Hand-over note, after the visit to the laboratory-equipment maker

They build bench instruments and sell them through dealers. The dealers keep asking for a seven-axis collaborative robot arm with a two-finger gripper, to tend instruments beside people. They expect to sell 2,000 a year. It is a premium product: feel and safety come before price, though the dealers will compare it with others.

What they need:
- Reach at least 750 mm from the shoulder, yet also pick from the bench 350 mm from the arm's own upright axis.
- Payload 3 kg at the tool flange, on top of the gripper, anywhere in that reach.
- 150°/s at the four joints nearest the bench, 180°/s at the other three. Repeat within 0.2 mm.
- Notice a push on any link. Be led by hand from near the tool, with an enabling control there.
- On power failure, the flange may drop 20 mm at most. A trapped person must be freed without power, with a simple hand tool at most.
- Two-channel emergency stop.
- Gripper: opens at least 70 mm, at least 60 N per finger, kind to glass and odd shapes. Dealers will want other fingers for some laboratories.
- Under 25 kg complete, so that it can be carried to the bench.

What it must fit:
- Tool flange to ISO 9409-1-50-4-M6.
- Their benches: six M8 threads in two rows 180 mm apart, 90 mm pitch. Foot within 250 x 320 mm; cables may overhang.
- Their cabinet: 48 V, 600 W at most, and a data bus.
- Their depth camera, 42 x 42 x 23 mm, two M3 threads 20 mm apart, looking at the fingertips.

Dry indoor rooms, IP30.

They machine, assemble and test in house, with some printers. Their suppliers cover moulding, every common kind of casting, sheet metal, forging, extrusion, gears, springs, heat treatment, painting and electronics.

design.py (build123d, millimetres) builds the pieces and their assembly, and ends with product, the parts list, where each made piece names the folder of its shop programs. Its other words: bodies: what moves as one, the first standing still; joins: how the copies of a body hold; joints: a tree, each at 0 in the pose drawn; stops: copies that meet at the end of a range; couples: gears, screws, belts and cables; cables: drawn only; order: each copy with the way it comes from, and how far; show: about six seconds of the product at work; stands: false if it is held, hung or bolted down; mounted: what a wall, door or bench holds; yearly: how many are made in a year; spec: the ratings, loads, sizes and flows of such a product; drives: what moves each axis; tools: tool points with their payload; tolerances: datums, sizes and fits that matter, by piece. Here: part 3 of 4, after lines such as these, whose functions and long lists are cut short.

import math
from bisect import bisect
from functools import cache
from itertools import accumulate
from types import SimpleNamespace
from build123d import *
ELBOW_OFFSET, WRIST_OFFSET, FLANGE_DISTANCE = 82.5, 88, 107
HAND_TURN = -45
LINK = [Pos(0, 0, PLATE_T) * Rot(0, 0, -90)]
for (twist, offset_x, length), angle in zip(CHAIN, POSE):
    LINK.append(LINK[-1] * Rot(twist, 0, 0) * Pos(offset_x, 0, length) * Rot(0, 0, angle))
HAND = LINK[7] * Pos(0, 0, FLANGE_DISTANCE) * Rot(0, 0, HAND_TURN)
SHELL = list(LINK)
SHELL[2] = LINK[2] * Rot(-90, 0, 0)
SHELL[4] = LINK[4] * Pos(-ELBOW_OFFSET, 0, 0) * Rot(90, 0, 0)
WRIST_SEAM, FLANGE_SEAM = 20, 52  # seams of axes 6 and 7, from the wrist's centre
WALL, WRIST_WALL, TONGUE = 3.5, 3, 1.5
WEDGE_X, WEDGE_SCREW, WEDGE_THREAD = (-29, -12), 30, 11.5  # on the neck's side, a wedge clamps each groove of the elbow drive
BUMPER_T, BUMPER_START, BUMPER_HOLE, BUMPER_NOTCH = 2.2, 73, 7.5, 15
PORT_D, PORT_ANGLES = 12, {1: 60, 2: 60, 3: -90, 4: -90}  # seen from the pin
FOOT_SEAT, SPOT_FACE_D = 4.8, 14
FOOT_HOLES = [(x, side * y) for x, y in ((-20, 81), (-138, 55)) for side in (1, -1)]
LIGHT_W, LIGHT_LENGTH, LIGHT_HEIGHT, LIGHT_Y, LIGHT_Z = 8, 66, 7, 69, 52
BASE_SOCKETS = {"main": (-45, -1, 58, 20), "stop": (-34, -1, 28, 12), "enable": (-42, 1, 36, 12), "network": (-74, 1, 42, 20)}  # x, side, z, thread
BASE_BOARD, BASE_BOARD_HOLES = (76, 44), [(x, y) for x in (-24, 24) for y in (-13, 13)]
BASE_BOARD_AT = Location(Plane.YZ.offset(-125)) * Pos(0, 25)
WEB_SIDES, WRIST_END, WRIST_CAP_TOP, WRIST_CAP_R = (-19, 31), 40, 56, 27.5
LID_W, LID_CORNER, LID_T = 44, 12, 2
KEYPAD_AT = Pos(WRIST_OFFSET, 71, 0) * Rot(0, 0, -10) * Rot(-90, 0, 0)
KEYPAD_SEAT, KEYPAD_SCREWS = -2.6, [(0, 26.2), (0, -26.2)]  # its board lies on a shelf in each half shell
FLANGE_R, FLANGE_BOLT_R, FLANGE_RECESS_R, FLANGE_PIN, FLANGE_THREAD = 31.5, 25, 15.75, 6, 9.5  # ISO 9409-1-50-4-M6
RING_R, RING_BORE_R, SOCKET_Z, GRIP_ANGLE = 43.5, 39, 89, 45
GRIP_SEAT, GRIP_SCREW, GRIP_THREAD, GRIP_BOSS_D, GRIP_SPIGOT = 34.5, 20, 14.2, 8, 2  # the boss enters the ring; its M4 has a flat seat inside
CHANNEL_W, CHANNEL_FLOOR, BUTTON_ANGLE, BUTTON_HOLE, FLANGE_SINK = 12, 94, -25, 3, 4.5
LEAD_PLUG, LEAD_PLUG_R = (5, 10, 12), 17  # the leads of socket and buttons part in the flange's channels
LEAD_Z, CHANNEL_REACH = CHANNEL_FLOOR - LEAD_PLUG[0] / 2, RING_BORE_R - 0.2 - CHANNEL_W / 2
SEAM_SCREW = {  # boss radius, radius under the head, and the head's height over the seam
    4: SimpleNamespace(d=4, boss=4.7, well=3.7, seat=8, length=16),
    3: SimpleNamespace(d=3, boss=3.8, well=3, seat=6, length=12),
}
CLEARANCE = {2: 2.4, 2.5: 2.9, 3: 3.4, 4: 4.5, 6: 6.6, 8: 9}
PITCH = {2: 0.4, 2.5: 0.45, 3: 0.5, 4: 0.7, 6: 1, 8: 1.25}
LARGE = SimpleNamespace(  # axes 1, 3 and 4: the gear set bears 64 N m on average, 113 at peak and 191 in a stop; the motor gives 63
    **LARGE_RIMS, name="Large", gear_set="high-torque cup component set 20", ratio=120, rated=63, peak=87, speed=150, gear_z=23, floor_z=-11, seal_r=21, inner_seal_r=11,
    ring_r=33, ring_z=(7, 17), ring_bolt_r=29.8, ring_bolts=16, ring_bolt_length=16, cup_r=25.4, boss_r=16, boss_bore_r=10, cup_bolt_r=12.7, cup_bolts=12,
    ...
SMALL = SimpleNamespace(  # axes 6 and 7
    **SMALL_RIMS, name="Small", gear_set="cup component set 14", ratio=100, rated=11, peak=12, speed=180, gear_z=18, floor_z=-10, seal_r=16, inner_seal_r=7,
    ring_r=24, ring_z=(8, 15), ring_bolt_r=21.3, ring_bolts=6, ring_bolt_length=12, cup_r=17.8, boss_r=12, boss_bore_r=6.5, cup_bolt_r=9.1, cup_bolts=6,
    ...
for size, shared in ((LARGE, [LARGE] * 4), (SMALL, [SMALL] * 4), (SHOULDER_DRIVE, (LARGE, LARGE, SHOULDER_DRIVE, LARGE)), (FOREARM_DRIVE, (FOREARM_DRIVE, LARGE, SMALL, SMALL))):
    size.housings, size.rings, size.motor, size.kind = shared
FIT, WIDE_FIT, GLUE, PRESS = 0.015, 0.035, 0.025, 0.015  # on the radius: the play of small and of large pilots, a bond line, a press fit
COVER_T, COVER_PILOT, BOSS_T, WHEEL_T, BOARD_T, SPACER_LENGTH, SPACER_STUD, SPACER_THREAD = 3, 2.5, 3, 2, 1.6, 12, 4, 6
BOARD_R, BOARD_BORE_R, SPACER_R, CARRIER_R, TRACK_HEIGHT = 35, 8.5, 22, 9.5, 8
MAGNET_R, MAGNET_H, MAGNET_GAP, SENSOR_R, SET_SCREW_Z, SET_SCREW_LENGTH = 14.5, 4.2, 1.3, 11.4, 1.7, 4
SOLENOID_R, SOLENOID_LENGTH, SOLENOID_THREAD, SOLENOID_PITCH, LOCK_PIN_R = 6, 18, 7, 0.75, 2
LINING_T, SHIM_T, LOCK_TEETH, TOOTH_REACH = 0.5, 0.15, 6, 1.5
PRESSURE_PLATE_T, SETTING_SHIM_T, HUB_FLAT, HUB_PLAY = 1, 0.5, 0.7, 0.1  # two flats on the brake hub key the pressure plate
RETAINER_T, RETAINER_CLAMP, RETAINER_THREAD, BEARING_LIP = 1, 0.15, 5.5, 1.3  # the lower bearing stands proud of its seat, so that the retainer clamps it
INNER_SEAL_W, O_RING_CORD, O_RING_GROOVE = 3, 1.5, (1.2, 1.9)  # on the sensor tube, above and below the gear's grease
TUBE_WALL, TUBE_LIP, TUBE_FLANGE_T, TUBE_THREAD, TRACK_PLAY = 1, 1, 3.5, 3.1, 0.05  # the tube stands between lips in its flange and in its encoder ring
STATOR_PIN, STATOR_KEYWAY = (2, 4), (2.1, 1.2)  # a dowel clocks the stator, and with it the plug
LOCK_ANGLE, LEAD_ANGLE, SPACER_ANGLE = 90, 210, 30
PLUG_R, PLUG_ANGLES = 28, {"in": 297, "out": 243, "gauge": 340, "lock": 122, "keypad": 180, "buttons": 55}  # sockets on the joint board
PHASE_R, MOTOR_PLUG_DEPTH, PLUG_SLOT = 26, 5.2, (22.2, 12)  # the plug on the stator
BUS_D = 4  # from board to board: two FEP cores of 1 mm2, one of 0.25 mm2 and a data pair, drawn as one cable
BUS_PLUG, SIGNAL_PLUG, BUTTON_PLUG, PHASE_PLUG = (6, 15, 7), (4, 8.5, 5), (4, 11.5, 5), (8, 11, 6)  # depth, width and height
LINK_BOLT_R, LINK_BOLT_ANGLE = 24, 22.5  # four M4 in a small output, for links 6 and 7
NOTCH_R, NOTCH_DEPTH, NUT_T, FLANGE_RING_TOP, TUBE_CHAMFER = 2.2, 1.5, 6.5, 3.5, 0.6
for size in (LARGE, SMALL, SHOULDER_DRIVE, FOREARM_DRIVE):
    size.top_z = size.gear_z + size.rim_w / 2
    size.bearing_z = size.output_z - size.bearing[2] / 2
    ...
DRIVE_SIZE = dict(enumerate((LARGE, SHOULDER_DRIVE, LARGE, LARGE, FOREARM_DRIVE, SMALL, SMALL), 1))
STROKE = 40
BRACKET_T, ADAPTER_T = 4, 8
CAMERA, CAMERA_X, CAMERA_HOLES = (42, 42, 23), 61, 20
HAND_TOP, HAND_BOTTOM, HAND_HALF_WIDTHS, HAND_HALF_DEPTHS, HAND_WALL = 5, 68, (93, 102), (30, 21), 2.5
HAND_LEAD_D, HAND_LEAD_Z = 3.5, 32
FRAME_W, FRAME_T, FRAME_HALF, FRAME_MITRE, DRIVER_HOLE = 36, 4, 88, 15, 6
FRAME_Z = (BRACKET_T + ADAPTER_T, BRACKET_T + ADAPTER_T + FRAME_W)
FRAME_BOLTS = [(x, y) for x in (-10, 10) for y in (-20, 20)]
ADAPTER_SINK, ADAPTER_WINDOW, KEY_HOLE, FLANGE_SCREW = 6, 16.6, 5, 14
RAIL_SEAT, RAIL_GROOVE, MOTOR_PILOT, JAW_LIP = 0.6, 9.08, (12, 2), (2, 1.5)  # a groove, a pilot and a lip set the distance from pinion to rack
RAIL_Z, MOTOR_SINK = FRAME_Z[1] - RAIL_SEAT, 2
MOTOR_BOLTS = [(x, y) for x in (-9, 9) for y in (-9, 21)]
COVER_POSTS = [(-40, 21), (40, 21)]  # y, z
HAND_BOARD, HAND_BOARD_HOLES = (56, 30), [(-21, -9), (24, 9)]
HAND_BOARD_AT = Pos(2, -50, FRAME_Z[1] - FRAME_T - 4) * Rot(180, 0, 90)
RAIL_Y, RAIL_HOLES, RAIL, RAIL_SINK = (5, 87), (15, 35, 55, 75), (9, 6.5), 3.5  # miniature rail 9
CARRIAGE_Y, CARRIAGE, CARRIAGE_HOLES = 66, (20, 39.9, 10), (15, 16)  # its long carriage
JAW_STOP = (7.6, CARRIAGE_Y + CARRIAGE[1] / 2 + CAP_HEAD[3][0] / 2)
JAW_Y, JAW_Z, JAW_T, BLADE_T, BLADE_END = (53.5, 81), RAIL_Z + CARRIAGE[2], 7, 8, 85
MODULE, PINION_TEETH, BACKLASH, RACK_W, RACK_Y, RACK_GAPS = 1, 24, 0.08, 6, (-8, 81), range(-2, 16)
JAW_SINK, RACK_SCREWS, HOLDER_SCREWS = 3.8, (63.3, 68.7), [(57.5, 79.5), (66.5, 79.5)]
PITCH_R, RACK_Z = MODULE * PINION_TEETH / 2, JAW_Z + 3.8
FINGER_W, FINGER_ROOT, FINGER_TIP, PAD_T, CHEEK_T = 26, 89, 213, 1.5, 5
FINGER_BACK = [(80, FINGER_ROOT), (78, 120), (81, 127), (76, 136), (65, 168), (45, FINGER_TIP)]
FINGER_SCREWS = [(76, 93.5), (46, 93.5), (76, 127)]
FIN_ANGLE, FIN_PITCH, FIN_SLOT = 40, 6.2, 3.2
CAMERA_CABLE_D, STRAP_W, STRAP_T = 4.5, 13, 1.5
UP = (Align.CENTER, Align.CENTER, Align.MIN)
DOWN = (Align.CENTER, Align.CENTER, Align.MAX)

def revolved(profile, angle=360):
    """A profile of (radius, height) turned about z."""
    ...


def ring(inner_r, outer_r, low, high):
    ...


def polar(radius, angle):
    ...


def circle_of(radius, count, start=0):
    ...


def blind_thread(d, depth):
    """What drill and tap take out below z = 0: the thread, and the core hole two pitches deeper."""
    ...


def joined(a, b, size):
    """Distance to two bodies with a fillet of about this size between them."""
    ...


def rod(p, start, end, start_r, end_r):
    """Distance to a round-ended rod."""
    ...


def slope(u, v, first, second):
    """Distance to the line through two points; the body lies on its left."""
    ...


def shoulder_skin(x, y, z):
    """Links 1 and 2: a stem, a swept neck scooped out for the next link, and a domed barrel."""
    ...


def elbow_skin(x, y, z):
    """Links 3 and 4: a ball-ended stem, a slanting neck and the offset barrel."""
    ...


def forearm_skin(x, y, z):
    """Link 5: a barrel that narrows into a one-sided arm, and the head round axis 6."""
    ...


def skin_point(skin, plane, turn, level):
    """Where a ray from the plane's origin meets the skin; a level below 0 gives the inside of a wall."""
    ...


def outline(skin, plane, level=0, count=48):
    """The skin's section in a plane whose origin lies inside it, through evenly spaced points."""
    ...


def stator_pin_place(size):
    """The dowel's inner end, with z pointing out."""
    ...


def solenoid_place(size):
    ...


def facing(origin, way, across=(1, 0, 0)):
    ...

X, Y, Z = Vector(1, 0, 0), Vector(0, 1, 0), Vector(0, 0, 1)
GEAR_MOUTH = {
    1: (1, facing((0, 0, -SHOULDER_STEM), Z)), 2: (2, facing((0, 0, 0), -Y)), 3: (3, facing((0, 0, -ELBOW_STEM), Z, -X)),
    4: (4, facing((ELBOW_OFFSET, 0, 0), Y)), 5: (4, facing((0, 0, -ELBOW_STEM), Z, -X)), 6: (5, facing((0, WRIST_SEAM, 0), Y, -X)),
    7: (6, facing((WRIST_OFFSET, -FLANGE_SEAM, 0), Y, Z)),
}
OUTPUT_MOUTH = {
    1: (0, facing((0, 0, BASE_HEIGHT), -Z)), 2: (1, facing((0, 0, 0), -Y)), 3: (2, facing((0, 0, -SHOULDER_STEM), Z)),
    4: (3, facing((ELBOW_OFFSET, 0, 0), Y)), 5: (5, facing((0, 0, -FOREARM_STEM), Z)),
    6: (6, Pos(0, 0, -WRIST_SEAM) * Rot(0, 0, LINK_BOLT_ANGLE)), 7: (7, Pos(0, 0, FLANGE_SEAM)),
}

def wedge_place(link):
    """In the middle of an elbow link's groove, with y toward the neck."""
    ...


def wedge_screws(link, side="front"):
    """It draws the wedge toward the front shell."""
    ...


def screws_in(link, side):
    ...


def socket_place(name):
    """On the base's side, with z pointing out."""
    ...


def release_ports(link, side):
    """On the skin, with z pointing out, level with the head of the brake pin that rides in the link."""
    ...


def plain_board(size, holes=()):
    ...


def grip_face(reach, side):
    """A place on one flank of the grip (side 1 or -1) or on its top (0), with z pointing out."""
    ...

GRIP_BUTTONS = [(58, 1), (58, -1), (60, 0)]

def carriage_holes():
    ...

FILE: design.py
def make_finger_holder(side):
    """A block that straddles the jaw, and a cheek on its front that carries the finger. Side -1 is the mirrored one."""
    inner = STROKE + PAD_T
    shoulders = [(inner, 76), (inner + 6, 70), (66, 70), (81, 83)]
    with BuildPart() as holder:
        with BuildSketch(Plane.YZ):
            Polygon(*shoulders, (81, FINGER_ROOT), (inner, FINGER_ROOT), align=None)
        extrude(amount=FINGER_W / 2, both=True)
        with BuildSketch(Plane.YZ.offset(FINGER_W / 2)):
            with BuildLine():
                Polyline((48, 99), (inner, 99), *shoulders, (81, 127))
                ThreePointArc((81, 127), (75.5, 132.5), (70, 127))
                ThreePointArc((70, 127), (65, 107), (48, 99))
            make_face()
            with Locations(*FINGER_SCREWS):
                Circle(1.6, mode=Mode.SUBTRACT)
        extrude(amount=CHEEK_T, dir=X)
        with Locations((0, JAW_Y[0] - 0.2, BLADE_END)):
            Box(BLADE_T + 0.1, 40, 20, align=(Align.CENTER, Align.MIN, Align.MAX), mode=Mode.SUBTRACT)
        with Locations(Plane.YZ), Locations(*HOLDER_SCREWS):
            Cylinder(CLEARANCE[3] / 2, FINGER_W, align=DOWN, mode=Mode.SUBTRACT)
        if side < 0:
            mirror(about=Plane.XZ, mode=Mode.REPLACE)
    return holder.part


def fin_slots():
    """The ends of the slots between a finger's slanting ribs."""
    way, edge = polar(1, -FIN_ANGLE), FIN_SLOT / 2 + 1.8
    back = list(zip(FINGER_BACK, FINGER_BACK[1:]))

    def clear(y, z):
        walls = [-slope(y, z, a, b) for a, b in back if a[1] <= z <= b[1]]
        return min(z - FINGER_ROOT, *walls, *(math.dist((y, z), at) - 1.4 for at in FINGER_SCREWS)) > edge

    for k in range(16):
        start, length = (STROKE + PAD_T + edge, 106 + k * FIN_PITCH), 1
        while clear(*(s + (length + 0.5) * w for s, w in zip(start, way))):
            length += 0.5
        yield start, tuple(s + length * w for s, w in zip(start, way))


def make_finger():
    inner = STROKE + PAD_T
    with BuildPart() as finger:
        with BuildSketch(Plane.YZ):
            Polygon((inner, FINGER_TIP), (inner, FINGER_ROOT), *FINGER_BACK, align=None)
        extrude(amount=FINGER_W / 2, taper=0.55, both=True)
        with BuildSketch(Plane.YZ):
            for start, end in fin_slots():
                SlotCenterPoint(tuple((a + b) / 2 for a, b in zip(start, end)), end, FIN_SLOT)
        extrude(amount=FINGER_W / 2, taper=-0.6, both=True, mode=Mode.SUBTRACT)
        with Locations(Plane.YZ), Locations(*FINGER_SCREWS):
            add(revolved([(0, -14), (1.2, -14), (1.05, 0), (1.2, 14), (0, 14)]), mode=Mode.SUBTRACT)
    return finger.part


def make_finger_pad():
    with BuildPart() as pad:
        Box(FINGER_W - 1, FINGER_TIP - 100, PAD_T, align=(Align.CENTER, Align.MIN, Align.MIN))
    return pad.part


def make_hand_board():
    return plain_board(HAND_BOARD, HAND_BOARD_HOLES)


# ================================================================ Bought parts of base, wrist and hand
def make_gear_motor():
    """Worm gearbox, motor and encoder."""
    seat = FRAME_Z[1] - FRAME_T
    with BuildPart() as motor:
        with BuildSketch(Plane.XY.offset(seat)), Locations((0, 6)):
            RectangleRounded(26, 40, 3)
        extrude(amount=-20)
        with Locations(facing((0, 26, seat - 10), Y)):
            add(revolved([(0, 0), (9.5, 0), (9.5, 42), (8, 42), (8, 50), (2, 50), (2, 53), (0, 53)]))
            with Locations((0, 0, 53)):  # a screwdriver turns the worm here, through the hole of the blind grommet
                Box(5, 0.8, 3, mode=Mode.SUBTRACT)
        with Locations((0, 0, seat)):
            add(revolved([(0, 0), (MOTOR_PILOT[0] / 2 - FIT, 0), (MOTOR_PILOT[0] / 2 - FIT, MOTOR_PILOT[1], 0.3), (0, MOTOR_PILOT[1])]))
            Hole(3.02, 12)
            with Locations(*MOTOR_BOLTS):
                Hole(1.5, 7)
    return motor.part


def make_gear_motor_shaft():
    with BuildPart() as shaft:
        add(revolved([(0, FRAME_Z[1] - FRAME_T - 12), (3 - FIT, FRAME_Z[1] - FRAME_T - 12), (3 - FIT, RACK_Z + RACK_W / 2, 0.3), (0, RACK_Z + RACK_W / 2)]))
        with Locations((2.9, 0, RACK_Z)):
            Box(2, 1.98, RACK_W - 0.4)
    return shaft.part


def make_rail():
    with BuildPart() as rail:
        with BuildSketch(Plane.XZ.offset(-RAIL_Y[1])):
            Rectangle(*RAIL, align=(Align.CENTER, Align.MIN))
            with Locations((0, 4.4)), GridLocations(RAIL[0], 0, 2, 1):
                RegularPolygon(1, 4, mode=Mode.SUBTRACT)
        extrude(amount=RAIL_Y[1] - RAIL_Y[0])
        with Locations(*[(0, y, RAIL[1]) for y in RAIL_HOLES]):
            CounterBoreHole(1.75, 3, RAIL_SINK)
    return rail.part


def make_carriage():
    width, length, height = CARRIAGE
    with BuildPart() as carriage:
        with BuildSketch(Plane.XZ.offset(-CARRIAGE_Y)):
            with Locations((0, 2)):
                Rectangle(width, height - 2, align=(Align.CENTER, Align.MIN))
            Rectangle(RAIL[0] + 0.06, RAIL[1] + 0.1, align=(Align.CENTER, Align.MIN), mode=Mode.SUBTRACT)
            with Locations((0, 4.4)), GridLocations(RAIL[0] + 0.06, 0, 2, 1):
                RegularPolygon(1, 4)
        extrude(amount=length / 2, both=True)
        with Locations((0, 0, height)), Locations(*carriage_holes()):
            add(blind_thread(3, 3), mode=Mode.SUBTRACT)
    return carriage.part


def make_camera():
    """It looks along +z; its back lies on z = 0."""
    with BuildPart() as camera:
        with BuildSketch():
            RectangleRounded(*CAMERA[:2], 5)
        extrude(amount=CAMERA[2])
        with BuildSketch(Plane.XY.offset(CAMERA[2])):
            RectangleRounded(37, 37, 3)
        extrude(amount=-0.5, mode=Mode.SUBTRACT)
        with Locations((0, 0, CAMERA[2])), GridLocations(0, 18, 1, 2):
            Hole(4, 1.5)
        with GridLocations(0, CAMERA_HOLES, 1, 2):
            Hole(1.5, 5)
        with Locations(facing((0, -CAMERA[1] / 2, 10), -Y)):
            Hole(2.5, 5)
    return camera.part


def make_button(length, width):
    with BuildPart() as button:
        with BuildSketch():
            RectangleRounded(length, width, width / 3)
        extrude(amount=2.5, taper=20)
    return button.part


def make_round_socket(thread):
    """A panel socket, with its shoulder on z = 0."""
    r = thread / 2
    return revolved([(0, -7), (r, -7, 0.5), (r, 0), (r + 1.5, 0), (r + 1.5, 2), (r, 2), (r, 7, 0.4), (r - 1.5, 7), (r - 1.5, 1), (0, 1)])


def make_round_plug(nose_r, body_r, length):
    """Its nose reaches from z = 0 down into the socket."""
    return revolved([
        (0, -5), (nose_r, -5, 0.4), (nose_r, 0), (body_r, 0, 0.6), (body_r, 0.35 * length), (body_r - 1, 0.37 * length), (body_r - 1, 0.45 * length),
        (body_r - 0.3, 0.47 * length), (body_r - 0.3, 0.8 * length), (0.6 * body_r, length), (0, length),
    ])


def make_grommet(bore_r):
    """Lies between the covers in the end of the hand: one is moulded on the lead and takes its pull, the other is blind."""
    return revolved([(bore_r, -4.2), (5, -4.2), (5, -3.4), (3.5, -3.4), (3.5, 0.6), (4.6, 0.6), (4, 1.4), (bore_r, 1.4)])


def make_port_plug():
    """Its head lies on the skin at z = 0, and its bead behind the wall. Drawn free."""
    r = PORT_D / 2 + 0.1
    return revolved([(0, -0.6), (r - 1.4, -0.6), (r - 1.4, -5.5), (r - 0.5, -5.5), (r + 0.3, -4.5), (r, -4), (r, 0), (r + 0.9, 0), (r + 0.5, 0.6), (0, 0.6)])


def make_key_plug():
    """Closes a key hole in a hand cover, with its head on the cover at z = 0. Drawn free."""
    r = KEY_HOLE / 2 + 0.05
    return revolved([(0, -3), (r, -3, 0.4), (r, 0), (r + 0.8, 0), (r + 0.5, 0.8), (0, 0.8)])


def make_gap_strip():
    """Sticks to the adapter, and fills the gap between it and a hand cover. It is peeled off before the flange screws are lifted."""
    with BuildPart() as strip:
        with Locations((HAND_HALF_DEPTHS[0] - 0.4, 0, FRAME_Z[0])):
            Box(3, 35.8, ADAPTER_WINDOW - FRAME_Z[0] - 0.1, align=(Align.MAX, Align.CENTER, Align.MIN))
    return strip.part


def make_connector(depth, width, height):
    """A keyed board socket with its plug in it."""
    with BuildPart() as connector:
        Box(depth, width, height - 2, align=UP)
        Box(depth - 1.2, width - 1.2, height, align=UP)
        with Locations((depth / 2 - 0.6, 0, 0)):
            Box(1.2, width / 3, height, align=UP)
    return connector.part


def make_gauge_ring(size):
    return ring(size.torsion_r + 0.02, size.torsion_r + 0.4, size.foot_z + 7, size.floor_z - 7.5)


def make_tapping_screw(length):
    with BuildPart() as screw:
        add(revolved([(0, -length), (0.3, -length), (1.45, 2.3 - length), (1.45, 0), (2.75, 0), (2.75, 1.4), (1.8, 2.4), (0, 2.4)]))
        with Locations((0, 0, 2.4)), PolarLocations(0, 2, angular_range=180):
            Box(2.8, 0.7, 2.6, mode=Mode.SUBTRACT)
    return screw.part


def make_cover_post():
    with BuildPart() as post:
        with BuildSketch():
            RegularPolygon(2.5, 6, major_radius=False)
            Circle(1.5, mode=Mode.SUBTRACT)
        extrude(amount=FRAME_W - FRAME_T)
    return post.part


def make_board_sleeve():
    return ring(1.6, 3, -4, 0)


def padded_forearm(x, y, z):
    """The forearm's skin with the bumper on its outer side."""
    return forearm_skin(x, y, z) - BUMPER_T * (1 + math.tanh((y - 56) / 4)) / 2


STRAPS = {  # link, its skin, and the strap's plane, whose x points to the cable
    "Shoulder": (2, shoulder_skin, Pos(0, -40, -80) * Rot(8, 0, 0) * Rot(0, 0, 245)),
    "Upper arm": (3, elbow_skin, Pos(0, 0, -103) * Rot(0, 0, 118)),
    "Elbow": (4, elbow_skin, Pos(0, 0, -98) * Rot(0, 0, 245)),
    "Forearm": (5, padded_forearm, Pos(0, 61, -98) * Rot(-12, 0, 0) * Rot(0, 0, 172)),
    "Wrist": (5, forearm_skin, Pos(0, 42.5, 0) * Rot(-106, 0, 0) * Rot(0, 0, 217)),
}


def strap_cable(name):
    """Where the camera's cable passes under a strap, in the shell's frame."""
    _, skin, plane = STRAPS[name]
    return [Vector(skin_point(skin, Plane(plane).offset(z), 0, CAMERA_CABLE_D / 2 + 0.6)) for z in (-STRAP_W / 2, STRAP_W / 2)]


def make_strap(name):
    _, skin, plane = STRAPS[name]
    start, end = (tuple(point) for point in strap_cable(name))

    def wrapped(*p):
        return joined(skin(*p) - 0.08, rod(p, start, end, CAMERA_CABLE_D / 2, CAMERA_CABLE_D / 2) - 0.8, 12)

    with BuildPart() as strap:
        for level, width, mode in ((STRAP_T, STRAP_W, Mode.ADD), (0, STRAP_W + 1, Mode.SUBTRACT)):
            add(Solid.make_loft([outline(wrapped, Plane(plane).offset(k * width / 2), level, 72) for k in (-1, 0, 1)]), mode=mode)
    return strap.part


# ================================================================ Pieces, places and order of assembly
WHITE, GREY = "#f2f1ec", "#4b4e50"
PIECES, PLACES, BODIES, JOINS, ORDER, CABLES = {}, {}, {"base": []}, [], [], []
BODY = ["base", *(f"link {k}" for k in range(1, 8))]
WROUGHT, CAST, STEEL = "aluminium 6061-T6", "aluminium A380", "alloy steel 42CrMo4"


def made(name, material, finish, **more):
    PIECES[name] = {"folder": name.lower().replace(" ", "_"), "material": material, "finish": finish, **more}
    return name


def bought(name, what, material=None, finish=None, grams=None, **more):
    given = {"material": material, "finish": finish, "grams": grams}
    PIECES[name] = {"bought": what, **{key: value for key, value in given.items() if value}, **more}
    return name


def cap_screw(d, length):
    return bought(f"Screw M{d}x{length} with thread lock", f"ISO4762 M{d}x{length}", finish="blackened steel")


def thread(male, d, start, end, pitch=None):
    return {"male": male, "d": d, "pitch": pitch or PITCH[d], "from": list(start), "to": list(end)}


def point(place, *at):
    return [round(c, 3) for c in (place * Pos(*at)).position]


def way(place, direction):
    return [round(c, 6) for c in (place * Pos(Vector(direction))).position - place.position]


def copy_of(name, body, place):
    PLACES.setdefault(name, []).append(place)
    BODIES.setdefault(body, []).append(f"{name}-{len(PLACES[name])}")
    return BODIES[body][-1]


def put(steps, name, body, places, side=Z, travel=40, join=None):
    """One step: copies of a piece come in from a side of their own frame, and are joined as (copy, how)."""
    places = places if isinstance(places, list) else [places]
    copies = [copy_of(name, body, place) for place in places]
    steps.append({"put": copies, "in_place": side} if isinstance(side, str) else {"put": copies, "from": way(places[0], side), "travel": travel})
    if join:
        JOINS.extend([copy, *join] for copy in copies)
    return copies[0]


def put_unit(steps, parts, place, side, travel):
    """One step for the parts of a bought unit, each on its own body."""
    copies = [copy_of(name, body, place) for name, body in parts]
    steps.append({"put": copies, "from": way(place, side), "travel": travel})
    return copies


def put_group(steps, name, group, place, side, travel):
    steps += [{"group": name, "steps": group}, {"put": ["@" + name], "from": way(place, side), "travel": travel}]


def round_about(place, radius, count, start, z, flip=False):
    return [place * Pos(x, y, z) * Rot(180 * flip, 0, 0) for x, y in circle_of(radius, count, start)]


def ball_bearing(size, which, bearing, inner_body, outer_body):
    """Of clearance class C3, as the press fits close these thin rings."""
    what = {25: "BEARING 6805", 20: "BEARING 6804", 17: "BEARING 6803", 15: "BEARING 6802"}[bearing[0]] + ", C3"
    return [(bought(f"{size.name} {which} bearing {part} ring", what, "bearing steel"), body) for part, body in (("inner", inner_body), ("outer", outer_body))]


BUS_CONNECTOR = bought("Bus connector", "keyed hybrid wire-to-board socket with plug, 2 power pins of 15 A and 4 signal pins of 3 A", "PA6", "white plastic", 2.5)
SENSOR_CONNECTOR = bought("Signal connector", "keyed wire-to-board socket with plug, 4 way, 2 A", "PA6", "white plastic", 0.4)
BUTTON_CONNECTOR = bought("Button connector", "keyed wire-to-board socket with plug, 6 way, 2 A", "PA6", "white plastic", 0.5)
MOTOR_CONNECTOR = bought("Phase connector", "keyed blind-mating board socket, 3 way, 15 A", "PA6", "black plastic", 1.5)


def put_encoder_ring(steps, name, shaft_r, body, place, screw_z):
    """It slips onto its shaft, and a set screw holds it."""
    what = f"absolute magnetic nonius encoder ring {2 * MAGNET_R:g}, 32 and 31 pole pairs, on a steel hub, bore {2 * shaft_r:.1f}"
    tapped = [thread(False, 2, (MAGNET_R, 0, screw_z), (shaft_r, 0, screw_z))]
    put(steps, bought(name, what, "steel", "blackened steel", threads=tapped), body, place, Z, 20)
    screw = bought("Set screw with thread lock", f"ISO4026 M2x{SET_SCREW_LENGTH}", finish="blackened steel")
    put(steps, screw, body, place * facing((shaft_r + SET_SCREW_LENGTH, 0, screw_z), X, Y), Z, 30)

def build_drive(axis):
    """One cartridge, built aside: gear, output, motor and electronics."""
    size, steps = DRIVE_SIZE[axis], []
    large = size.kind is LARGE
    label, housings, rings, own = (shared.name + " " for shared in (size.kind, size.housings, size.rings, size.motor))
    (gear_link, gear_mouth), (output_link, output_mouth) = GEAR_MOUTH[axis], OUTPUT_MOUTH[axis]
    fixed, turned = SHELL[gear_link] * gear_mouth, SHELL[output_link] * output_mouth * Rot(180, 0, 0)
    raised = fixed * Pos(0, 0, size.case_z - size.kind.case_z)  # for what stands on a longer motor
    case, output, rotor = BODY[gear_link], BODY[output_link], f"rotor {axis}"
    reducer = f"strain wave reducer, {size.gear_set}, {size.ratio} to 1, hollow"
    motor = f"frameless torque motor {2 * size.stator_r:g} x {size.stack_z[1] - size.stack_z[0]:g}, 48 V, {size.motor_torque} N m"
    roller = "slim crossed roller bearing {} x {} x {}, {} kN".format(*size.bearing, size.bearing_kn)
    lock = "spring-applied pin brake with solenoid 48 V 2 W and hand release, 1.5 N m at the wheel"

    gear = put(steps, made(housings + "gear housing", WROUGHT, "aluminium", threads=[thread(True, size.neck_thread, (0, 0, size.bearing_z - 7), (0, 0, size.bearing_z - 1.8), 1)]), case, fixed)
    put(steps, bought(label + "lip seal", f"shaft seal {2 * size.boss_r} x {2 * size.seal_r} x 4", "rubber NBR", "black rubber", 3), case, fixed, Z, 60, (gear, "press"))
    put(steps, bought(own + "circular spline", reducer, "ductile iron", "grey steel", 100 if large else 42), case, fixed, Z, 40)
    put(steps, cap_screw(size.case_bolt, size.ring_bolt_length), case, round_about(fixed, size.ring_bolt_r, size.ring_bolts, 0, size.ring_z[1]), Z, 40)
    put(steps, made(rings + "flange ring", WROUGHT, "aluminium"), output, turned, -Z)
    races = [(bought(rings + f"main bearing {part} ring", roller, "bearing steel", "ground steel", size.bearing_grams), body) for part, body in (("inner", case), ("outer", output))]
    put_unit(steps, races, fixed * Pos(0, 0, size.bearing_z), -Z, 30)
    put(steps, made(rings + "threaded ring", WROUGHT, "aluminium", threads=[thread(False, size.neck_thread, (0, 0, size.bearing_z - NUT_T), (0, 0, size.bearing_z), 1)]), case, fixed, -Z, 20)

    sensor = []
    shaft = put(sensor, made(label + "torque sensor shaft", STEEL, "steel"), output, turned)
    put(sensor, bought(label + "strain gauges", "strain gauge bridge 1 kOhm on flexible circuit, torque sensor", "polyimide", "copper", 0.5, flexible=True), output, turned, "wound", join=(shaft, "glue"))
    if large:
        put(sensor, made("Gauge sleeve", WROUGHT, "aluminium"), output, turned, Z, 50, (shaft, "glue"))
    put_group(steps, f"torque sensor {axis}", sensor, fixed, -Z, 30)
    shim = bought(label + "friction shim", f"diamond-coated friction shim {2 * size.boss_r - 1} x {SHIM_T}", "spring steel", "grey steel")
    put(steps, shim, output, turned * Pos(0, 0, size.floor_z - SHIM_T), Z, 60)
    cup = put(steps, bought(own + "flexspline", reducer, "alloy steel", "bright steel", 32 if large else 17), output, turned, Z, 60)
    put(steps, made(label + "cup clamp ring", "stainless steel 304", "steel"), output, turned * Pos(0, 0, size.floor_z + BOSS_T), Z, 60)
    put(steps, cap_screw(3, 10), output, round_about(turned, size.cup_bolt_r, size.cup_bolts, 0, size.floor_z + BOSS_T + WHEEL_T), Z, 60)
    if large:
        shim = bought("Foot friction shim", f"diamond-coated friction shim {2 * size.foot_r - 1:g} x {SHIM_T}", "spring steel", "grey steel")
        put(steps, shim, output, turned * Pos(0, 0, size.foot_seat_z), -Z, 10)
    put(steps, made(housings + "output housing", WROUGHT, "aluminium"), output, turned, -Z, 60)
    put(steps, cap_screw(size.bolt, size.bolt_length), output, round_about(turned, size.bolt_r, size.bolts, 180 / size.bolts, size.output_z - size.rim_w / 2, True), Z, 60)
    put(steps, cap_screw(3, 10), output, round_about(turned, size.foot_bolt_r, size.cup_bolts, 0, size.end_z, True), Z, 20)

    module, spindle, clutch, lined = [], [], [], []
    housing = put(module, made(own + "motor housing", WROUGHT, "aluminium"), case, fixed)
    lower = put_unit(module, ball_bearing(size.kind, "lower", size.lower_bearing, rotor, case), fixed * Pos(0, 0, size.lower_z), -Z, 20)
    put(module, made(label + "bearing retainer", "stainless steel 304", "steel"), case, fixed * Pos(0, 0, size.lower_z - RETAINER_T), -Z, 10)
    put(module, cap_screw(2, 6), case, round_about(fixed, size.retainer_bolt_r, 3, 0, size.lower_z - RETAINER_T, True), Z, 20)
    put(module, bought("Stator pin", "ISO2338 {}x{}".format(*STATOR_PIN)), case, fixed * stator_pin_place(size), Z, 20, (housing, "press"))
    windings = [bought(own + "stator", motor, "laminated silicon steel, copper", "copper", size.motor_grams[0]), bought(own + "motor plug", motor, "PA6", "black plastic", 1)]
    stator, _ = put_unit(module, [(name, case) for name in windings], fixed * Rot(0, 0, LEAD_ANGLE), Z, 45)
    hollow = put(spindle, made(own + "motor shaft", STEEL, "steel"), rotor, fixed)
    magnets = put(spindle, bought(own + "rotor", motor, "steel ring with neodymium magnets", "nickel", size.motor_grams[1]), rotor, fixed, Z, 50, (hollow, "glue"))
    fitted = size.pressure_z - size.rotor_z[1] - SETTING_SHIM_T
    spring = f"nested wave spring washer {2 * size.clutch_r:g}, {2 * fitted:g} high when free, {size.clutch_newtons} N at {fitted:g}"
    lining = bought(label + "brake lining", f"sintered friction washer {2 * size.clutch_r:g} x {LINING_T}, friction 0.22", "sintered bronze", "bronze")
    setting = bought(label + "setting shim", f"shim ring {2 * size.wheel_seat_r:g} x {2 * size.clutch_r:g} x {SETTING_SHIM_T}", "spring steel", "steel")
    hub = put(clutch, made(label + "brake hub", STEEL, "steel"), rotor, raised, join=(hollow, "press"))
    put(clutch, lining, rotor, fixed * Pos(0, 0, size.wheel_z + WHEEL_T), -Z, 15, (hub, "glue"))
    put(clutch, made(label + "brake wheel", "steel C45", "steel"), rotor, fixed * Pos(0, 0, size.wheel_z), -Z, 15)
    plate = put(lined, made(label + "pressure plate", "stainless steel 304", "steel"), rotor, fixed * Pos(0, 0, size.pressure_z))
    put(lined, lining, rotor, fixed * Pos(0, 0, size.wheel_z - LINING_T), Z, 10, (plate, "glue"))
    put_group(clutch, f"pressure plate {axis}", lined, fixed, -Z, 15)
    put(clutch, bought(own + "clutch spring", spring, "spring steel", "steel", 1.5 if large else 0.4), rotor, fixed, -Z, 15)
    put(clutch, setting, rotor, fixed * Pos(0, 0, size.rotor_z[1]), -Z, 15)
    put_group(spindle, f"clutch {axis}", clutch, fixed, Z, 40)
    put_group(module, f"motor shaft {axis}", spindle, fixed, Z, 70)
    upper = put_unit(module, ball_bearing(size.kind, "upper", size.upper_bearing, rotor, case), fixed * Pos(0, 0, size.upper_z), Z, 30)
    put(module, bought(label + "wave washer", f"wave spring washer for a {size.upper_bearing[1]} mm bearing, 40 N", "spring steel", "steel", 0.6, flexible=True), case, raised, Z, 20)
    put(module, made(label + "motor cover", WROUGHT, "aluminium"), case, raised, Z, 30)  # the upper bearing floats in it, under the washer's preload
    put(module, cap_screw(2.5, 8), case, round_about(fixed, size.stator_r + 2.5, 3, 0, size.case_z + COVER_T), Z, 30)
    plug = put(module, bought(own + "wave generator", reducer, "bearing steel", "bright steel", 95 if large else 32), rotor, fixed, -Z, 25, (hollow, "press"))
    seal = bought(label + "inner seal", f"shaft seal {2 * size.tube_r} x {2 * size.inner_seal_r} x {INNER_SEAL_W}", "rubber NBR", "black rubber", 1.3 if large else 0.5)
    put(module, seal, rotor, fixed, -Z, 10, (hollow, "press"))
    JOINS.extend([[stator, housing, "glue"], [lower[0], hollow, "press"], [upper[0], hollow, "press"], [lower[1], housing, "press"]])
    put_group(steps, f"motor {axis}", module, fixed, Z, 40)
    put(steps, cap_screw(size.case_bolt, size.case_bolt_length), case, round_about(fixed, size.case_bolt_r, 4, 45, size.top_z + COVER_T), Z, 60)

    nose = [thread(True, SOLENOID_THREAD, (0, 0, 0), (0, 0, -COVER_T - 1), SOLENOID_PITCH)]
    brake = [bought("Brake solenoid", lock, "steel, copper", "zinc steel", 12, threads=nose), bought("Brake pin", lock, "hardened steel", "steel", 2.8), bought("Brake spring", lock, "spring steel", "steel", 0.1, flexible=True)]
    put_unit(steps, [(name, case) for name in brake], fixed * solenoid_place(size), Z, 30)
    put_encoder_ring(steps, label + "motor encoder ring", size.magnet_seat_r - FIT, rotor, fixed * Pos(0, 0, size.magnet_z), SET_SCREW_Z)
    ends = [thread(True, 3, (0, 0, 0), (0, 0, -SPACER_STUD)), thread(False, 3, (0, 0, SPACER_LENGTH), (0, 0, SPACER_LENGTH - SPACER_THREAD))]
    spacer = bought("Board spacer", f"male-female hexagon standoff M3 x {SPACER_LENGTH} + {SPACER_STUD}, with thread lock", "brass", "nickel", threads=ends)
    put(steps, spacer, case, round_about(fixed, SPACER_R, 3, SPACER_ANGLE, size.case_z + COVER_T), Z, 25)
    electronics, tube_steps, board_top = [], [], size.board_z + BOARD_T
    board = put(electronics, made("Joint board", "FR4", "green"), case, fixed * Pos(0, 0, size.board_z))
    put(electronics, MOTOR_CONNECTOR, case, fixed * Rot(0, 0, LEAD_ANGLE) * Pos(PHASE_R, 0, size.board_z) * Rot(180, 0, 0), Z, 10, (board, "solder"))
    sockets = [(BUS_CONNECTOR, ("in", "out")), (SENSOR_CONNECTOR, ("gauge", "lock"))]
    for name, uses in sockets + [(SENSOR_CONNECTOR, ["keypad"]), (BUTTON_CONNECTOR, ["buttons"])] * (axis == 7):
        put(electronics, name, case, [fixed * Rot(0, 0, PLUG_ANGLES[use]) * Pos(PLUG_R, 0, board_top) for use in uses], Z, 10, (board, "solder"))
    put_group(steps, f"board {axis}", electronics, fixed, Z, 30)
    tube = put(tube_steps, made(own + "sensor tube", STEEL, "steel"), output, turned)
    put(tube_steps, made(label + "tube flange", WROUGHT, "aluminium"), output, turned, -Z, 10, (tube, "press"))
    o_ring = bought(label + "tube O-ring", f"ORING {2 * size.tube_r}x{O_RING_CORD}", "rubber NBR")
    put(tube_steps, o_ring, output, turned * Pos(0, 0, size.foot_z + O_RING_GROOVE[1] / 2), Z, 150)
    put_group(steps, f"sensor tube {axis}", tube_steps, fixed, -Z, 150)
    put(steps, cap_screw(2, 6), output, round_about(turned, size.tube_bolt_r, 3, 30, size.foot_z - TUBE_FLANGE_T, True), Z, 20)
    put_encoder_ring(steps, label + "output encoder ring", size.tube_r, output, fixed * Pos(0, 0, board_top + MAGNET_GAP), MAGNET_H - SET_SCREW_Z)
    put(steps, made("Sliding track", "acetal (POM)", "black plastic"), case, fixed * Pos(0, 0, board_top), Z, 20)
    put(steps, cap_screw(3, 14), case, round_about(fixed, SPACER_R, 3, SPACER_ANGLE, board_top + TRACK_HEIGHT), Z, 25)
    return SimpleNamespace(size=size, steps=steps, fixed=fixed, turned=turned, case=case, output=output, stator=stator, rotor=magnets, plug=plug, cup=cup)


DRIVES = {axis: build_drive(axis) for axis in DRIVE_SIZE}
SHELL_NAMES = ["Base", "Shoulder", "Upper arm", "Lower elbow", "Upper elbow", "Forearm", "Wrist"]


def put_drive(axis, link, side):
    put_group(ORDER, f"drive {axis}", DRIVES[axis].steps, SHELL[link], side, 130)


def put_shell(steps, link, side, *path):
    """A half shell comes in along a path, given from its place outward."""
    copy = copy_of(made(f"{SHELL_NAMES[link]} {side} shell", CAST, WHITE + " paint"), BODY[link], SHELL[link])
    steps.append({"put": [copy], "path": [way(SHELL[link], move) for move in path]} if path else {"put": [copy]})
    return copy


def put_seam_screws(link, side="front"):
    for d, kind in SEAM_SCREW.items():
        if places := [SHELL[link] * screw.at * Pos(0, 0, screw.seat) for screw in screws_in(link, side) if screw.d == d]:
            put(ORDER, cap_screw(d, kind.length), BODY[link], places, Z, 120)


def put_wedge(steps, link):
    (screw,) = wedge_screws(link)
    wedge = copy_of(made("Elbow wedge", "sintered steel", "steel"), BODY[link], SHELL[link] * wedge_place(link))
    steps.append({"put": [wedge], "path": [way(SHELL[link], move) for move in (-X * 10, (Z - X) * 100)]})
    put(steps, cap_screw(screw.d, WEDGE_SCREW), BODY[link], SHELL[link] * screw.at * Pos(0, 0, screw.seat), Z, 50)


def put_board(steps, name, body, place, connectors, side=Z, travel=40, join=None):
    """A board with its sockets, each given as (piece, place on the board)."""
    group = []
    board = put(group, made(name, "FR4", "green"), body, place, join=join)
    for connector, at in connectors:
        put(group, connector, body, place * at, Z, 10, (board, "solder"))
    put_group(steps, board.lower(), group, place, side, travel)


def on_top(x, y, turn=0):
    return Pos(x, y, BOARD_T) * Rot(0, 0, turn)


BASE_PLUGS = {"main": on_top(-33, 0), "arm": on_top(33, 0), "stop": on_top(-14, -18, 90), "enable": on_top(0, -18, 90), "network": on_top(14, -18, 90),
              "left light": on_top(10, 18, 90), "right light": on_top(-10, 18, 90)}
HAND_PLUGS = {"lead": on_top(24.5, -3), "motor": on_top(-24.5, 6), "encoder": on_top(-14, 11.5, 90)}
LIGHT_PLUG, KEYPAD_PLUG = Pos(-15, 0, 0) * Rot(180, 0, 90), Pos(-14, 18, 0) * Rot(180, 0, 0)
LIGHTS = {name: SHELL[0] * facing((-LIGHT_W / 2, side * LIGHT_Y, LIGHT_Z), Y * side, Z) for name, side in (("left light", 1), ("right light", -1))}
KEYPAD_BOARD_AT = SHELL[6] * KEYPAD_AT * Pos(0, 0, KEYPAD_SEAT)
GRIP = LINK[7] * Rot(0, 0, GRIP_ANGLE)
WRIST_SOCKET = GRIP * facing((-RING_R, 0, SOCKET_Z), -X, Z)
LEAD_PLUGS = {use: GRIP * Rot(0, 0, angle) * facing((LEAD_PLUG_R + LEAD_PLUG[2], 0, LEAD_Z), -X, -Z) for use, angle in (("Hand", 180), ("Button", BUTTON_ANGLE))}
CAMERA_PLUG = HAND * facing((CAMERA_X, -CAMERA[1] / 2, BRACKET_T + 10), -Y)


def round_socket(name, what, d, grams):
    return bought(name, what, "nickel-plated brass", "nickel", grams, threads=[thread(True, d, (0, 0, 0), (0, 0, -7), 1)])


def build_base():
    base, frame = BODY[0], SHELL[0]
    put(ORDER, made("Plate", WROUGHT, "#1f2a44 paint"), base, frame)
    rear = put_shell(ORDER, 0, "rear", Z * 20)
    put(ORDER, cap_screw(8, 16), base, [frame * Pos(x, y, FOOT_SEAT) for x, y in FOOT_HOLES], Z, 30)
    connectors = [(BUS_CONNECTOR if use in ("main", "arm") else SENSOR_CONNECTOR, at) for use, at in BASE_PLUGS.items()]
    put_board(ORDER, "Base board", base, frame * BASE_BOARD_AT, connectors, Z, 140)
    put(ORDER, bought("Board screw", "TAPPING 2.9x9.5"), base, [frame * BASE_BOARD_AT * on_top(*at) for at in BASE_BOARD_HOLES], Z, 140)
    kinds = {"main": "round panel socket M23, 48 V 15 A and bus", "stop": "M12 panel socket, two-channel stop input", "enable": "M12 panel socket, enabling input", "network": "round panel socket, service port of the bus"}
    for use, what in kinds.items():
        d = BASE_SOCKETS[use][3]
        socket = put(ORDER, round_socket(f"{use.capitalize()} socket", what, d, d * d // 14), base, frame * socket_place(use), Z, 20)
        if use in ("main", "stop"):
            plug = bought("Main plug", "round cable plug M23, 48 V 15 A", "zinc", "chrome", 70) if use == "main" else bought("Stop plug", "M12 cable plug", "PA6", "black plastic", 12)
            put(ORDER, plug, base, frame * socket_place(use) * Pos(0, 0, 7), Z, 20, (socket, "press"))
    for place in LIGHTS.values():
        strip = put(ORDER, made("Light strip", "PC", "#38b6ff plastic"), base, place, Z, 20, (rear, "glue"))
        put_board(ORDER, "Light board", base, place * Pos(0, 0, -BOARD_T), [(SENSOR_CONNECTOR, LIGHT_PLUG)], -Z, 15, (strip, "glue"))
    put_drive(1, 0, X)
    put_shell(ORDER, 0, "front", X * 90)
    put_seam_screws(0)


def build_arm():
    """Each drive is laid into an open half shell, and the other half clamps it."""
    put_shell(ORDER, 1, "rear", -X * 70)
    put_drive(2, 1, X)
    put_shell(ORDER, 1, "front", X * 70)
    put_seam_screws(1)
    put_shell(ORDER, 2, "rear", -X * 20, -Y * 150)
    put_drive(3, 2, X)
    put_shell(ORDER, 2, "front", X * 70)
    put_seam_screws(2)

    # The elbow drive brings the front shell of link 4 with it, past that of link 3.
    put_shell(ORDER, 3, "front", X * 70)
    elbow = list(DRIVES[4].steps)
    put_shell(elbow, 4, "front", X * 160)
    put_wedge(elbow, 4)
    ORDER.extend([{"group": "drive 4", "steps": elbow}, {"put": ["@drive 4"], "path": [way(SHELL[3], -X * 19.5), way(SHELL[3], -Y * 180)]}])
    put_wedge(ORDER, 3)
    rears = {3: put_shell(ORDER, 3, "rear", -X * 150)}
    put_seam_screws(3)
    put_drive(5, 4, -X)
    rears[4] = put_shell(ORDER, 4, "rear", -X * 150)
    put_seam_screws(4)
    for link in rears:
        put(ORDER, made("Inner elbow cover", CAST, WHITE + " paint"), BODY[link], SHELL[link], -Y, 120)
        put_seam_screws(link, "cover")
    for link, rear in rears.items():
        put(ORDER, made("Elbow bumper", "TPU", GREY + " plastic"), BODY[link], SHELL[link], Y, 45, (rear, "glue"))

    for link in PORT_ANGLES:
        side = "front" if link == 4 else "rear"
        plug = bought("Release port plug", f"rubber blanking plug {PORT_D}", "rubber EPDM", WHITE + " plastic", 0.5)
        put(ORDER, plug, BODY[link], [SHELL[link] * port for port in release_ports(link, side)], Z, 10, (f"{SHELL_NAMES[link]} {side} shell-1", "press"))

    forearm = put_shell(ORDER, 5, "rear", -X * 70)
    put_drive(6, 5, X)
    put_shell(ORDER, 5, "front", X * 70)
    put_seam_screws(5)
    put(ORDER, made("Forearm bumper", "TPU", GREY + " plastic"), BODY[5], SHELL[5], Y, 70, (forearm, "glue"))
    put(ORDER, made("Forearm cover", "ABS", WHITE + " plastic"), BODY[5], SHELL[5], Y, 70, (forearm, "glue"))


def build_wrist():
    wrist, frame = BODY[6], SHELL[6]
    put_shell(ORDER, 6, "rear", Z * 90)
    put_drive(7, 6, Z)
    front = put_shell(ORDER, 6, "front", Z * 70)
    put_seam_screws(6)
    put(ORDER, cap_screw(4, 10), wrist, round_about(frame, LINK_BOLT_R, 4, 0, WALL - WRIST_SEAM - SMALL.end_z))
    bumper = put(ORDER, made("Wrist bumper", "TPU", GREY + " plastic"), wrist, frame, Z, 20, (front, "glue"))
    put(ORDER, made("Wrist lid", "ABS", WHITE + " plastic"), wrist, frame * Pos(0, 0, WRIST_CAP_TOP - LID_T), Z, 10, (bumper, "glue"))
    put_board(ORDER, "Keypad board", wrist, KEYPAD_BOARD_AT, [(SENSOR_CONNECTOR, KEYPAD_PLUG)], Z, 20)
    put(ORDER, cap_screw(2, 6), wrist, [KEYPAD_BOARD_AT * on_top(*at) for at in KEYPAD_SCREWS], Z, 15)
    pilot = []
    keypad = put(pilot, made("Keypad", "silicone", "#3a3d40 plastic"), wrist, frame * KEYPAD_AT, join=(front, "glue"))  # a bead of silicone round its rim
    put(pilot, made("Status lens", "acrylic", "#38b6ff plastic"), wrist, KEYPAD_BOARD_AT * on_top(0, 0), -Z, 10, (keypad, "press"))
    put_group(ORDER, "keypad", pilot, frame * KEYPAD_AT, Z, 25)

    flange, ring_steps = BODY[7], []
    housing = put(ring_steps, made("Tool flange", WROUGHT, "polished aluminium"), flange, LINK[7])
    grip = put(ring_steps, made("Guiding grip", CAST, WHITE + " paint"), flange, GRIP, X, 40)
    put(ring_steps, cap_screw(4, GRIP_SCREW), flange, GRIP * facing((GRIP_SEAT, 0, SOCKET_Z), -X, Z), Z, 25)  # driven through the socket's hole
    for reach, side in GRIP_BUTTONS:
        button = bought("Guiding button", "sealed key switch 30 x 18, three positions, two contacts", "PC", "black plastic", 3) if side else bought("Mode button", "sealed key switch 14 x 12", "PC", "black plastic", 1)
        put(ring_steps, button, flange, GRIP * grip_face(reach, side), Z, 10, (grip, "glue"))
    put(ring_steps, round_socket("Wrist socket", "M8 panel socket, 48 V and bus", 8, 6), flange, WRIST_SOCKET, Z, 20)
    # The two leads from the last board hang out of its drive's tube. They are plugged in here as the flange is offered up.
    for (use, place), ways in zip(LEAD_PLUGS.items(), (4, 6)):
        connector = bought(f"{use} lead connector", f"keyed wire-to-wire socket with plug, {ways} way, 2 A", "PA6", "white plastic", 0.7)
        put(ring_steps, connector, flange, place, X, 45, (housing, "glue"))
    put_group(ORDER, "flange", ring_steps, LINK[7], Z, 50)
    put(ORDER, cap_screw(4, 25), flange, round_about(LINK[7], LINK_BOLT_R, 4, -LINK_BOLT_ANGLE, FLANGE_DISTANCE - FLANGE_SINK))


def hand_end(side):
    """The middle of the hole in one end of the hand, with z pointing out."""
    top, bottom = HAND_HALF_WIDTHS
    return HAND * facing((0, side * (top + (bottom - top) * (HAND_LEAD_Z - HAND_TOP) / (HAND_BOTTOM - HAND_TOP)), HAND_LEAD_Z), Y * side)


def build_hand():
    hand, steps, deck = BODY[7], [], HAND * Pos(0, 0, FRAME_Z[1])
    motor, guide = "worm gear motor 48 V 20 W with encoder, 40 rpm, 1.8 N m, rear shaft end slotted", "profile rail and carriage miniature 9, long, 82 long, 2.55 kN"
    put(steps, made("Hand frame", WROUGHT, "aluminium"), hand, HAND)
    seat = FRAME_Z[1] - FRAME_T
    case = bought("Hand gear motor", motor, "steel, zinc", "zinc steel", 140, threads=[thread(False, 3, (x, y, seat), (x, y, seat - 7)) for x, y in MOTOR_BOLTS])
    put_unit(steps, [(case, hand), (bought("Hand gear motor shaft", motor, "steel", "steel", 8), "pinion")], HAND, X, 40)
    steps[-1] = {"put": steps[-1]["put"], "path": [way(HAND, move) for move in (-Z * (MOTOR_PILOT[1] + 0.5), X * 40)]}
    put(steps, cap_screw(3, 8), hand, [deck * Pos(x, y, -MOTOR_SINK) for x, y in MOTOR_BOLTS], Z, 30)
    put(steps, bought("Board sleeve", "spacer sleeve 3.2 x 6 x 4", "PA6", "white plastic", 0.1), hand, [HAND * HAND_BOARD_AT * Pos(*at) for at in HAND_BOARD_HOLES], -Y, 40)
    put_board(steps, "Hand board", hand, HAND * HAND_BOARD_AT, [(SENSOR_CONNECTOR, at) for at in HAND_PLUGS.values()], -Y, 40)
    put(steps, cap_screw(3, 10), hand, [HAND * HAND_BOARD_AT * on_top(*at) for at in HAND_BOARD_HOLES], Z, 40)
    put(steps, made("Pinion", "brass C360", "brass"), "pinion", HAND * Pos(0, 0, RACK_Z), Z, 15, ("Hand gear motor shaft-1", "glue"))
    jaws = {"right jaw": HAND, "left jaw": HAND * Rot(0, 0, 180)}
    for jaw, frame in jaws.items():
        under = frame * Pos(0, 0, RAIL_Z)
        block = bought("Jaw carriage", guide, "bearing steel", "steel", 26, threads=[thread(False, 3, (x, y, CARRIAGE[2]), (x, y, CARRIAGE[2] - 3)) for x, y in carriage_holes()])
        put(steps, bought("Guide rail", guide, "bearing steel", "steel", 31), hand, under, Y, 100)
        put(steps, cap_screw(3, 6), hand, [under * Pos(0, y, RAIL[1] - RAIL_SINK) for y in RAIL_HOLES], Z, 30)
        put(steps, block, jaw, under, Y, 60)
        put(steps, bought("Jaw stop screw", "ISO4762 M3x5"), hand, under * Pos(*JAW_STOP, RAIL_SEAT), Z, 30)
        slide = []
        put(slide, made("Jaw", WROUGHT, "black paint"), jaw, frame)
        put(slide, made("Rack", "steel C45", "blackened steel"), jaw, frame, X, 10)
        put(slide, cap_screw(2.5, 10), jaw, [frame * facing((PITCH_R - MODULE + RACK_W, y, RACK_Z), X, Y) for y in RACK_SCREWS], Z, 15)
        put_group(steps, jaw, slide, frame, Z, 20)
        put(steps, cap_screw(3, 6), jaw, [frame * Pos(x, y, JAW_Z + JAW_T - JAW_SINK) for x, y in carriage_holes()], Z, 35)
    steps.append(steps.pop(next(k for k, step in enumerate(steps) if step.get("put") == ["Pinion-1"])))
    adapter = put(steps, made("Hand adapter", WROUGHT, "dark grey paint"), hand, HAND, -Z, 20)
    put(steps, cap_screw(4, 8), hand, [HAND * Pos(x, y, BRACKET_T + 4.2) * Rot(180, 0, 0) for x, y in FRAME_BOLTS], Z, 25)
    put(steps, bought("Flange pin", f"ISO2338 {FLANGE_PIN}x16"), hand, HAND * Pos(*polar(FLANGE_BOLT_R, -HAND_TURN), -5), -Z, 25, (adapter, "press"))
    put(steps, made("Camera bracket", "aluminium 5052-H32", "black paint"), hand, HAND, -Z, 20)
    screw = bought("Flange screw with thread lock", f"low-head cap screw DIN 7984 M6x{FLANGE_SCREW}", "steel", "blackened steel", threads=[thread(True, 6, (0, 0, 0), (0, 0, -FLANGE_SCREW))])
    put(steps, screw, hand, round_about(HAND, FLANGE_BOLT_R, 2, 0, FRAME_Z[0] - ADAPTER_SINK), Z, 90)

    front, rear = jaws.values()
    put(steps, bought("Cover post", "hexagon standoff M3 x 32", "brass", "nickel", 4, threads=[thread(False, 3, (0, 0, 0), (0, 0, FRAME_W - FRAME_T))]), hand,
        [HAND * facing((FRAME_T - FRAME_W / 2, y, z), X, Y) for y, z in COVER_POSTS], Z, 50)
    for frame, length in ((rear, 12), (front, 8)):
        cover = put(steps, made("Hand cover", "ABS", WHITE + " plastic"), hand, frame, X, 90)
        put(steps, bought(f"Cover screw M3x{length}", f"ISO4762 M3x{length}"), hand, [frame * facing((FRAME_W / 2 + 2, y, z), X, Y) for y, z in COVER_POSTS], Z, 30)
        put(steps, made("Hand strip", "TPU", "#6b6d6e plastic"), hand, frame, X, 15, (cover, "glue"))
        if frame is rear:
            put(steps, bought("Lead grommet", f"strain-relief grommet 7, moulded on its {HAND_LEAD_D} lead", "rubber EPDM", "black rubber", 0.3), hand, hand_end(-1), X, 15)
            put(steps, bought("Blind grommet", "blind rubber grommet 7", "rubber EPDM", WHITE + " plastic", 0.3), hand, hand_end(1), X, 15)

    for (jaw, frame), side, name in zip(jaws.items(), (1, -1), ("Right finger holder", "Left finger holder")):
        put(steps, made(name, "PETG", WHITE + " plastic"), jaw, HAND, Z, 30)
        put(steps, bought("Holder screw", "ISO4762 M3x16", finish="blackened steel"), jaw, [HAND * facing((-FINGER_W / 2, side * y, z), -X, Y) for y, z in HOLDER_SCREWS], Z, 25)
        finger = put(steps, made("Finger", "TPU", "#d9481c plastic"), jaw, frame, Z, 60)
        put(steps, bought("Finger screw", "TAPPING 2.9x22", finish="blackened steel"), jaw, [HAND * facing((FINGER_W / 2 + CHEEK_T, side * y, z), X, Y) for y, z in FINGER_SCREWS], Z, 30)
        put(steps, made("Finger pad", "rubber NBR", "black rubber"), jaw, frame * facing((0, STROKE + PAD_T, 100), -Y), Z, 10, (finger, "glue"))
    holes = [(0, y * CAMERA_HOLES / 2) for y in (-1, 1)]
    camera = bought("Depth camera", "stereo depth camera 42 x 42 x 23, USB 5 V", "aluminium", "aluminium", 60, threads=[thread(False, 3, (x, y, 0), (x, y, 5)) for x, y in holes])
    camera = put(steps, camera, hand, HAND * Pos(CAMERA_X, 0, BRACKET_T), Z, 30)
    put(steps, cap_screw(3, 8), hand, [HAND * Pos(CAMERA_X, y, 0) * Rot(180, 0, 0) for _, y in holes], Z, 15)
    put_group(ORDER, "hand", steps, HAND, Z, 20)
    for k, frame in enumerate((rear, front), 1):
        key_plug = bought("Key hole plug", f"rubber blanking plug {KEY_HOLE}", "rubber EPDM", WHITE + " plastic", 0.1)
        put(ORDER, key_plug, hand, frame * Pos(FLANGE_BOLT_R, 0, HAND_BOTTOM), Z, 8, (f"Hand cover-{k}", "press"))
        gap_strip = bought("Gap strip", "self-adhesive rubber strip 4.5 x 3, cut 36 long", "rubber EPDM", "black rubber", 0.6)
        put(ORDER, gap_strip, hand, frame, X, 8, ("Hand adapter-1", "glue"))
    put(ORDER, bought("Hand plug", "M8 cable plug", "PA6", "black plastic", 6), hand, WRIST_SOCKET * Pos(0, 0, 7), Z, 20, ("Wrist socket-1", "press"))
    put(ORDER, bought("Camera plug", "USB cable plug", "PVC", "black plastic", 5), hand, CAMERA_PLUG, Z, 15, (camera, "press"))


build_base()
build_arm()
build_wrist()
build_hand()
for strap, (strapped, *_) in STRAPS.items():
    under = "Forearm bumper-1" if strap == "Forearm" else f"{SHELL_NAMES[strapped]} rear shell-1"
    put(ORDER, bought(f"{strap} strap", f"hook-and-loop cable strap {STRAP_W} wide, cut for the {strap.lower()}", "fabric", "black fabric", 3), BODY[strapped], SHELL[strapped], "tied", join=(under, "tie"))


# ================================================================ Cables
def cable(d, finish, *legs):
    """A cable along legs of (body, frame, corners...); each corner is rounded as widely as its neighbours allow."""
    bodies, corners = zip(*[(body, (frame * Pos(*at)).position) for body, frame, *spots in legs for at in spots])
    sides = [b - a for a, b in zip(corners, corners[1:])]
    ways = [side.normalized() for side in sides]
    halves = [0, *(math.tan(math.radians(a.get_angle(b)) / 2) for a, b in zip(ways, ways[1:])), 0]
    widest = [(side.length - 0.4) / max(a + b, 0.1) for side, a, b in zip(sides, halves, halves[1:])]
    through = [(bodies[0], corners[0], ways[0])]
    for k, (before, after) in enumerate(zip(ways, ways[1:]), 1):
        radius = min(widest[k - 1 : k + 1])
        lead = radius * halves[k]
        if lead < 0.3:
            through.append((bodies[k], corners[k], after))
            continue
        middle = corners[k] + (after - before).normalized() * (math.hypot(radius, lead) - radius)
        through += [(bodies[k], *stop) for stop in ((corners[k] - before * lead, before), (middle, (before + after).normalized()), (corners[k] + after * lead, after))]
    through.append((bodies[-1], corners[-1], ways[-1]))
    CABLES.append({"d": d, "finish": finish, "through": [[body, [round(c, 2) for c in at], [round(c, 4) for c in heading]] for body, at, heading in through]})


def from_plug(body, place, height, rise, across=0):
    """The leg that leaves a plug."""
    return body, place, (0, across, height), (0, across, height + rise)


def backward(*legs):
    return [(body, frame, *spots[::-1]) for body, frame, *spots in legs[::-1]]


def from_board(drive, use, rise, across=0):
    place = drive.fixed * Rot(0, 0, PLUG_ANGLES[use]) * Pos(PLUG_R, 0, drive.size.board_z + BOARD_T)
    return from_plug(drive.case, place, BUS_PLUG[2] if use in ("in", "out") else SIGNAL_PLUG[2], rise, across)


def down_the_tube(drive, use):
    """From a socket over into the hollow axle, where the cable twists with the joint."""
    low, high = drive.size.tube_z
    return from_board(drive, use, 14.5), (drive.case, drive.fixed, (0, 0, high + 13.5), (0, 0, high - 4)), (drive.output, drive.turned, (0, 0, low + 12))


def beside_the_bus(drive, use, angle):
    """A thin lead from a socket down the tube's wall, winding to an angle of the output."""
    low, high = drive.size.tube_z
    across = (drive.fixed.inverse() * drive.turned * Pos(*polar(1, angle))).position
    start = PLUG_ANGLES[use] + 25
    turn = (math.degrees(math.atan2(across.Y, across.X)) - start + 180) % 360 - 180
    spiral = [(*polar(3, start + turn * k / 4), high - 8 - (high - low - 20) * k / 4) for k in range(5)]
    return from_board(drive, use, 10), (drive.case, drive.fixed, (*polar(3, start), high + 7), (*polar(3, start), high), *spiral[1:2]), (drive.output, drive.fixed, *spiral[2:])


def wire_drive(drive):
    size, fixed = drive.size, drive.fixed
    for across, colour in ((-1.4, "red"), (0, "yellow"), (1.4, "blue")):
        cable(1.3, colour + " plastic", (drive.case, fixed * Rot(0, 0, LEAD_ANGLE), (size.lead_r, across, size.stack_z[1] + size.winding), (size.lead_r, across, size.case_z - 1.2)))
    top = SPACER_LENGTH + BOARD_T + SIGNAL_PLUG[2]
    for across, colour in ((-1, "red"), (1, "black")):
        terminal = fixed * solenoid_place(size) * Pos(*polar(SOLENOID_R - 1, 105 + 12 * across))
        cable(0.9, colour + " plastic", from_plug(drive.case, terminal, SOLENOID_LENGTH, top - SOLENOID_LENGTH + 4.5), *backward(from_board(drive, "lock", 4.5, across)))
    under = size.tube_z[0] - 4.5
    cable(1.2, "orange plastic", *beside_the_bus(drive, "gauge", 0), (drive.output, drive.turned, (3, 0, under), (0, size.gauge_hole_r, under), (0, size.gauge_hole_r, size.foot_z + 6.5), (0, size.torsion_r + 0.9, size.foot_z + 9.5)))


def wire_bus():
    """48 V and the bus go from board to board."""
    d = DRIVES

    def within(link, *spots):
        return BODY[link], SHELL[link], *spots

    start = from_plug(BODY[0], SHELL[0] * BASE_BOARD_AT * BASE_PLUGS["arm"], BUS_PLUG[2], 35)
    runs = [
        (start, within(0, (0, 0, 25)), *backward(*down_the_tube(d[1], "in"))),
        (from_board(d[1], "out", 14), within(1, (0, -92, -42), (0, -92, 0)), *backward(*down_the_tube(d[2], "in"))),
        (from_board(d[2], "out", 24), within(2, (-4, -79, -68), (0, 0, -112)), *backward(*down_the_tube(d[3], "in"))),
        (from_board(d[3], "out", 12), within(3, (50, 52, -16), (55, 82, -6), (ELBOW_OFFSET, 82, 0)), *backward(*down_the_tube(d[4], "in"))),
        (from_board(d[4], "out", 16), within(4, (48, 89, 6), (38, 52, -14), (-12, 25, -33)), *backward(from_board(d[5], "in", 2))),
        (*down_the_tube(d[5], "out"), within(5, (0, 0, -200), (0, 60, -112), (18, 84, -42), (22, 112, -8)), *backward(from_board(d[6], "in", 14))),
        (*down_the_tube(d[6], "out"), within(6, (0, 0, 9), (0, 0, 24), (42, 42, 23)), *backward(from_board(d[7], "in", 28))),
    ]
    for run in runs:
        cable(BUS_D, "black rubber", *run)
    cable(2.5, "black rubber", *down_the_tube(d[7], "out"), (BODY[7], GRIP, (0, 0, LEAD_Z - 9), (0, 0, LEAD_Z)), (BODY[7], LEAD_PLUGS["Hand"], (0, 0, LEAD_PLUG[2])))
    cable(2.5, "black rubber", (BODY[7], LEAD_PLUGS["Hand"], (0, 0, 0)), (BODY[7], WRIST_SOCKET, (1.5, 0, -7)))
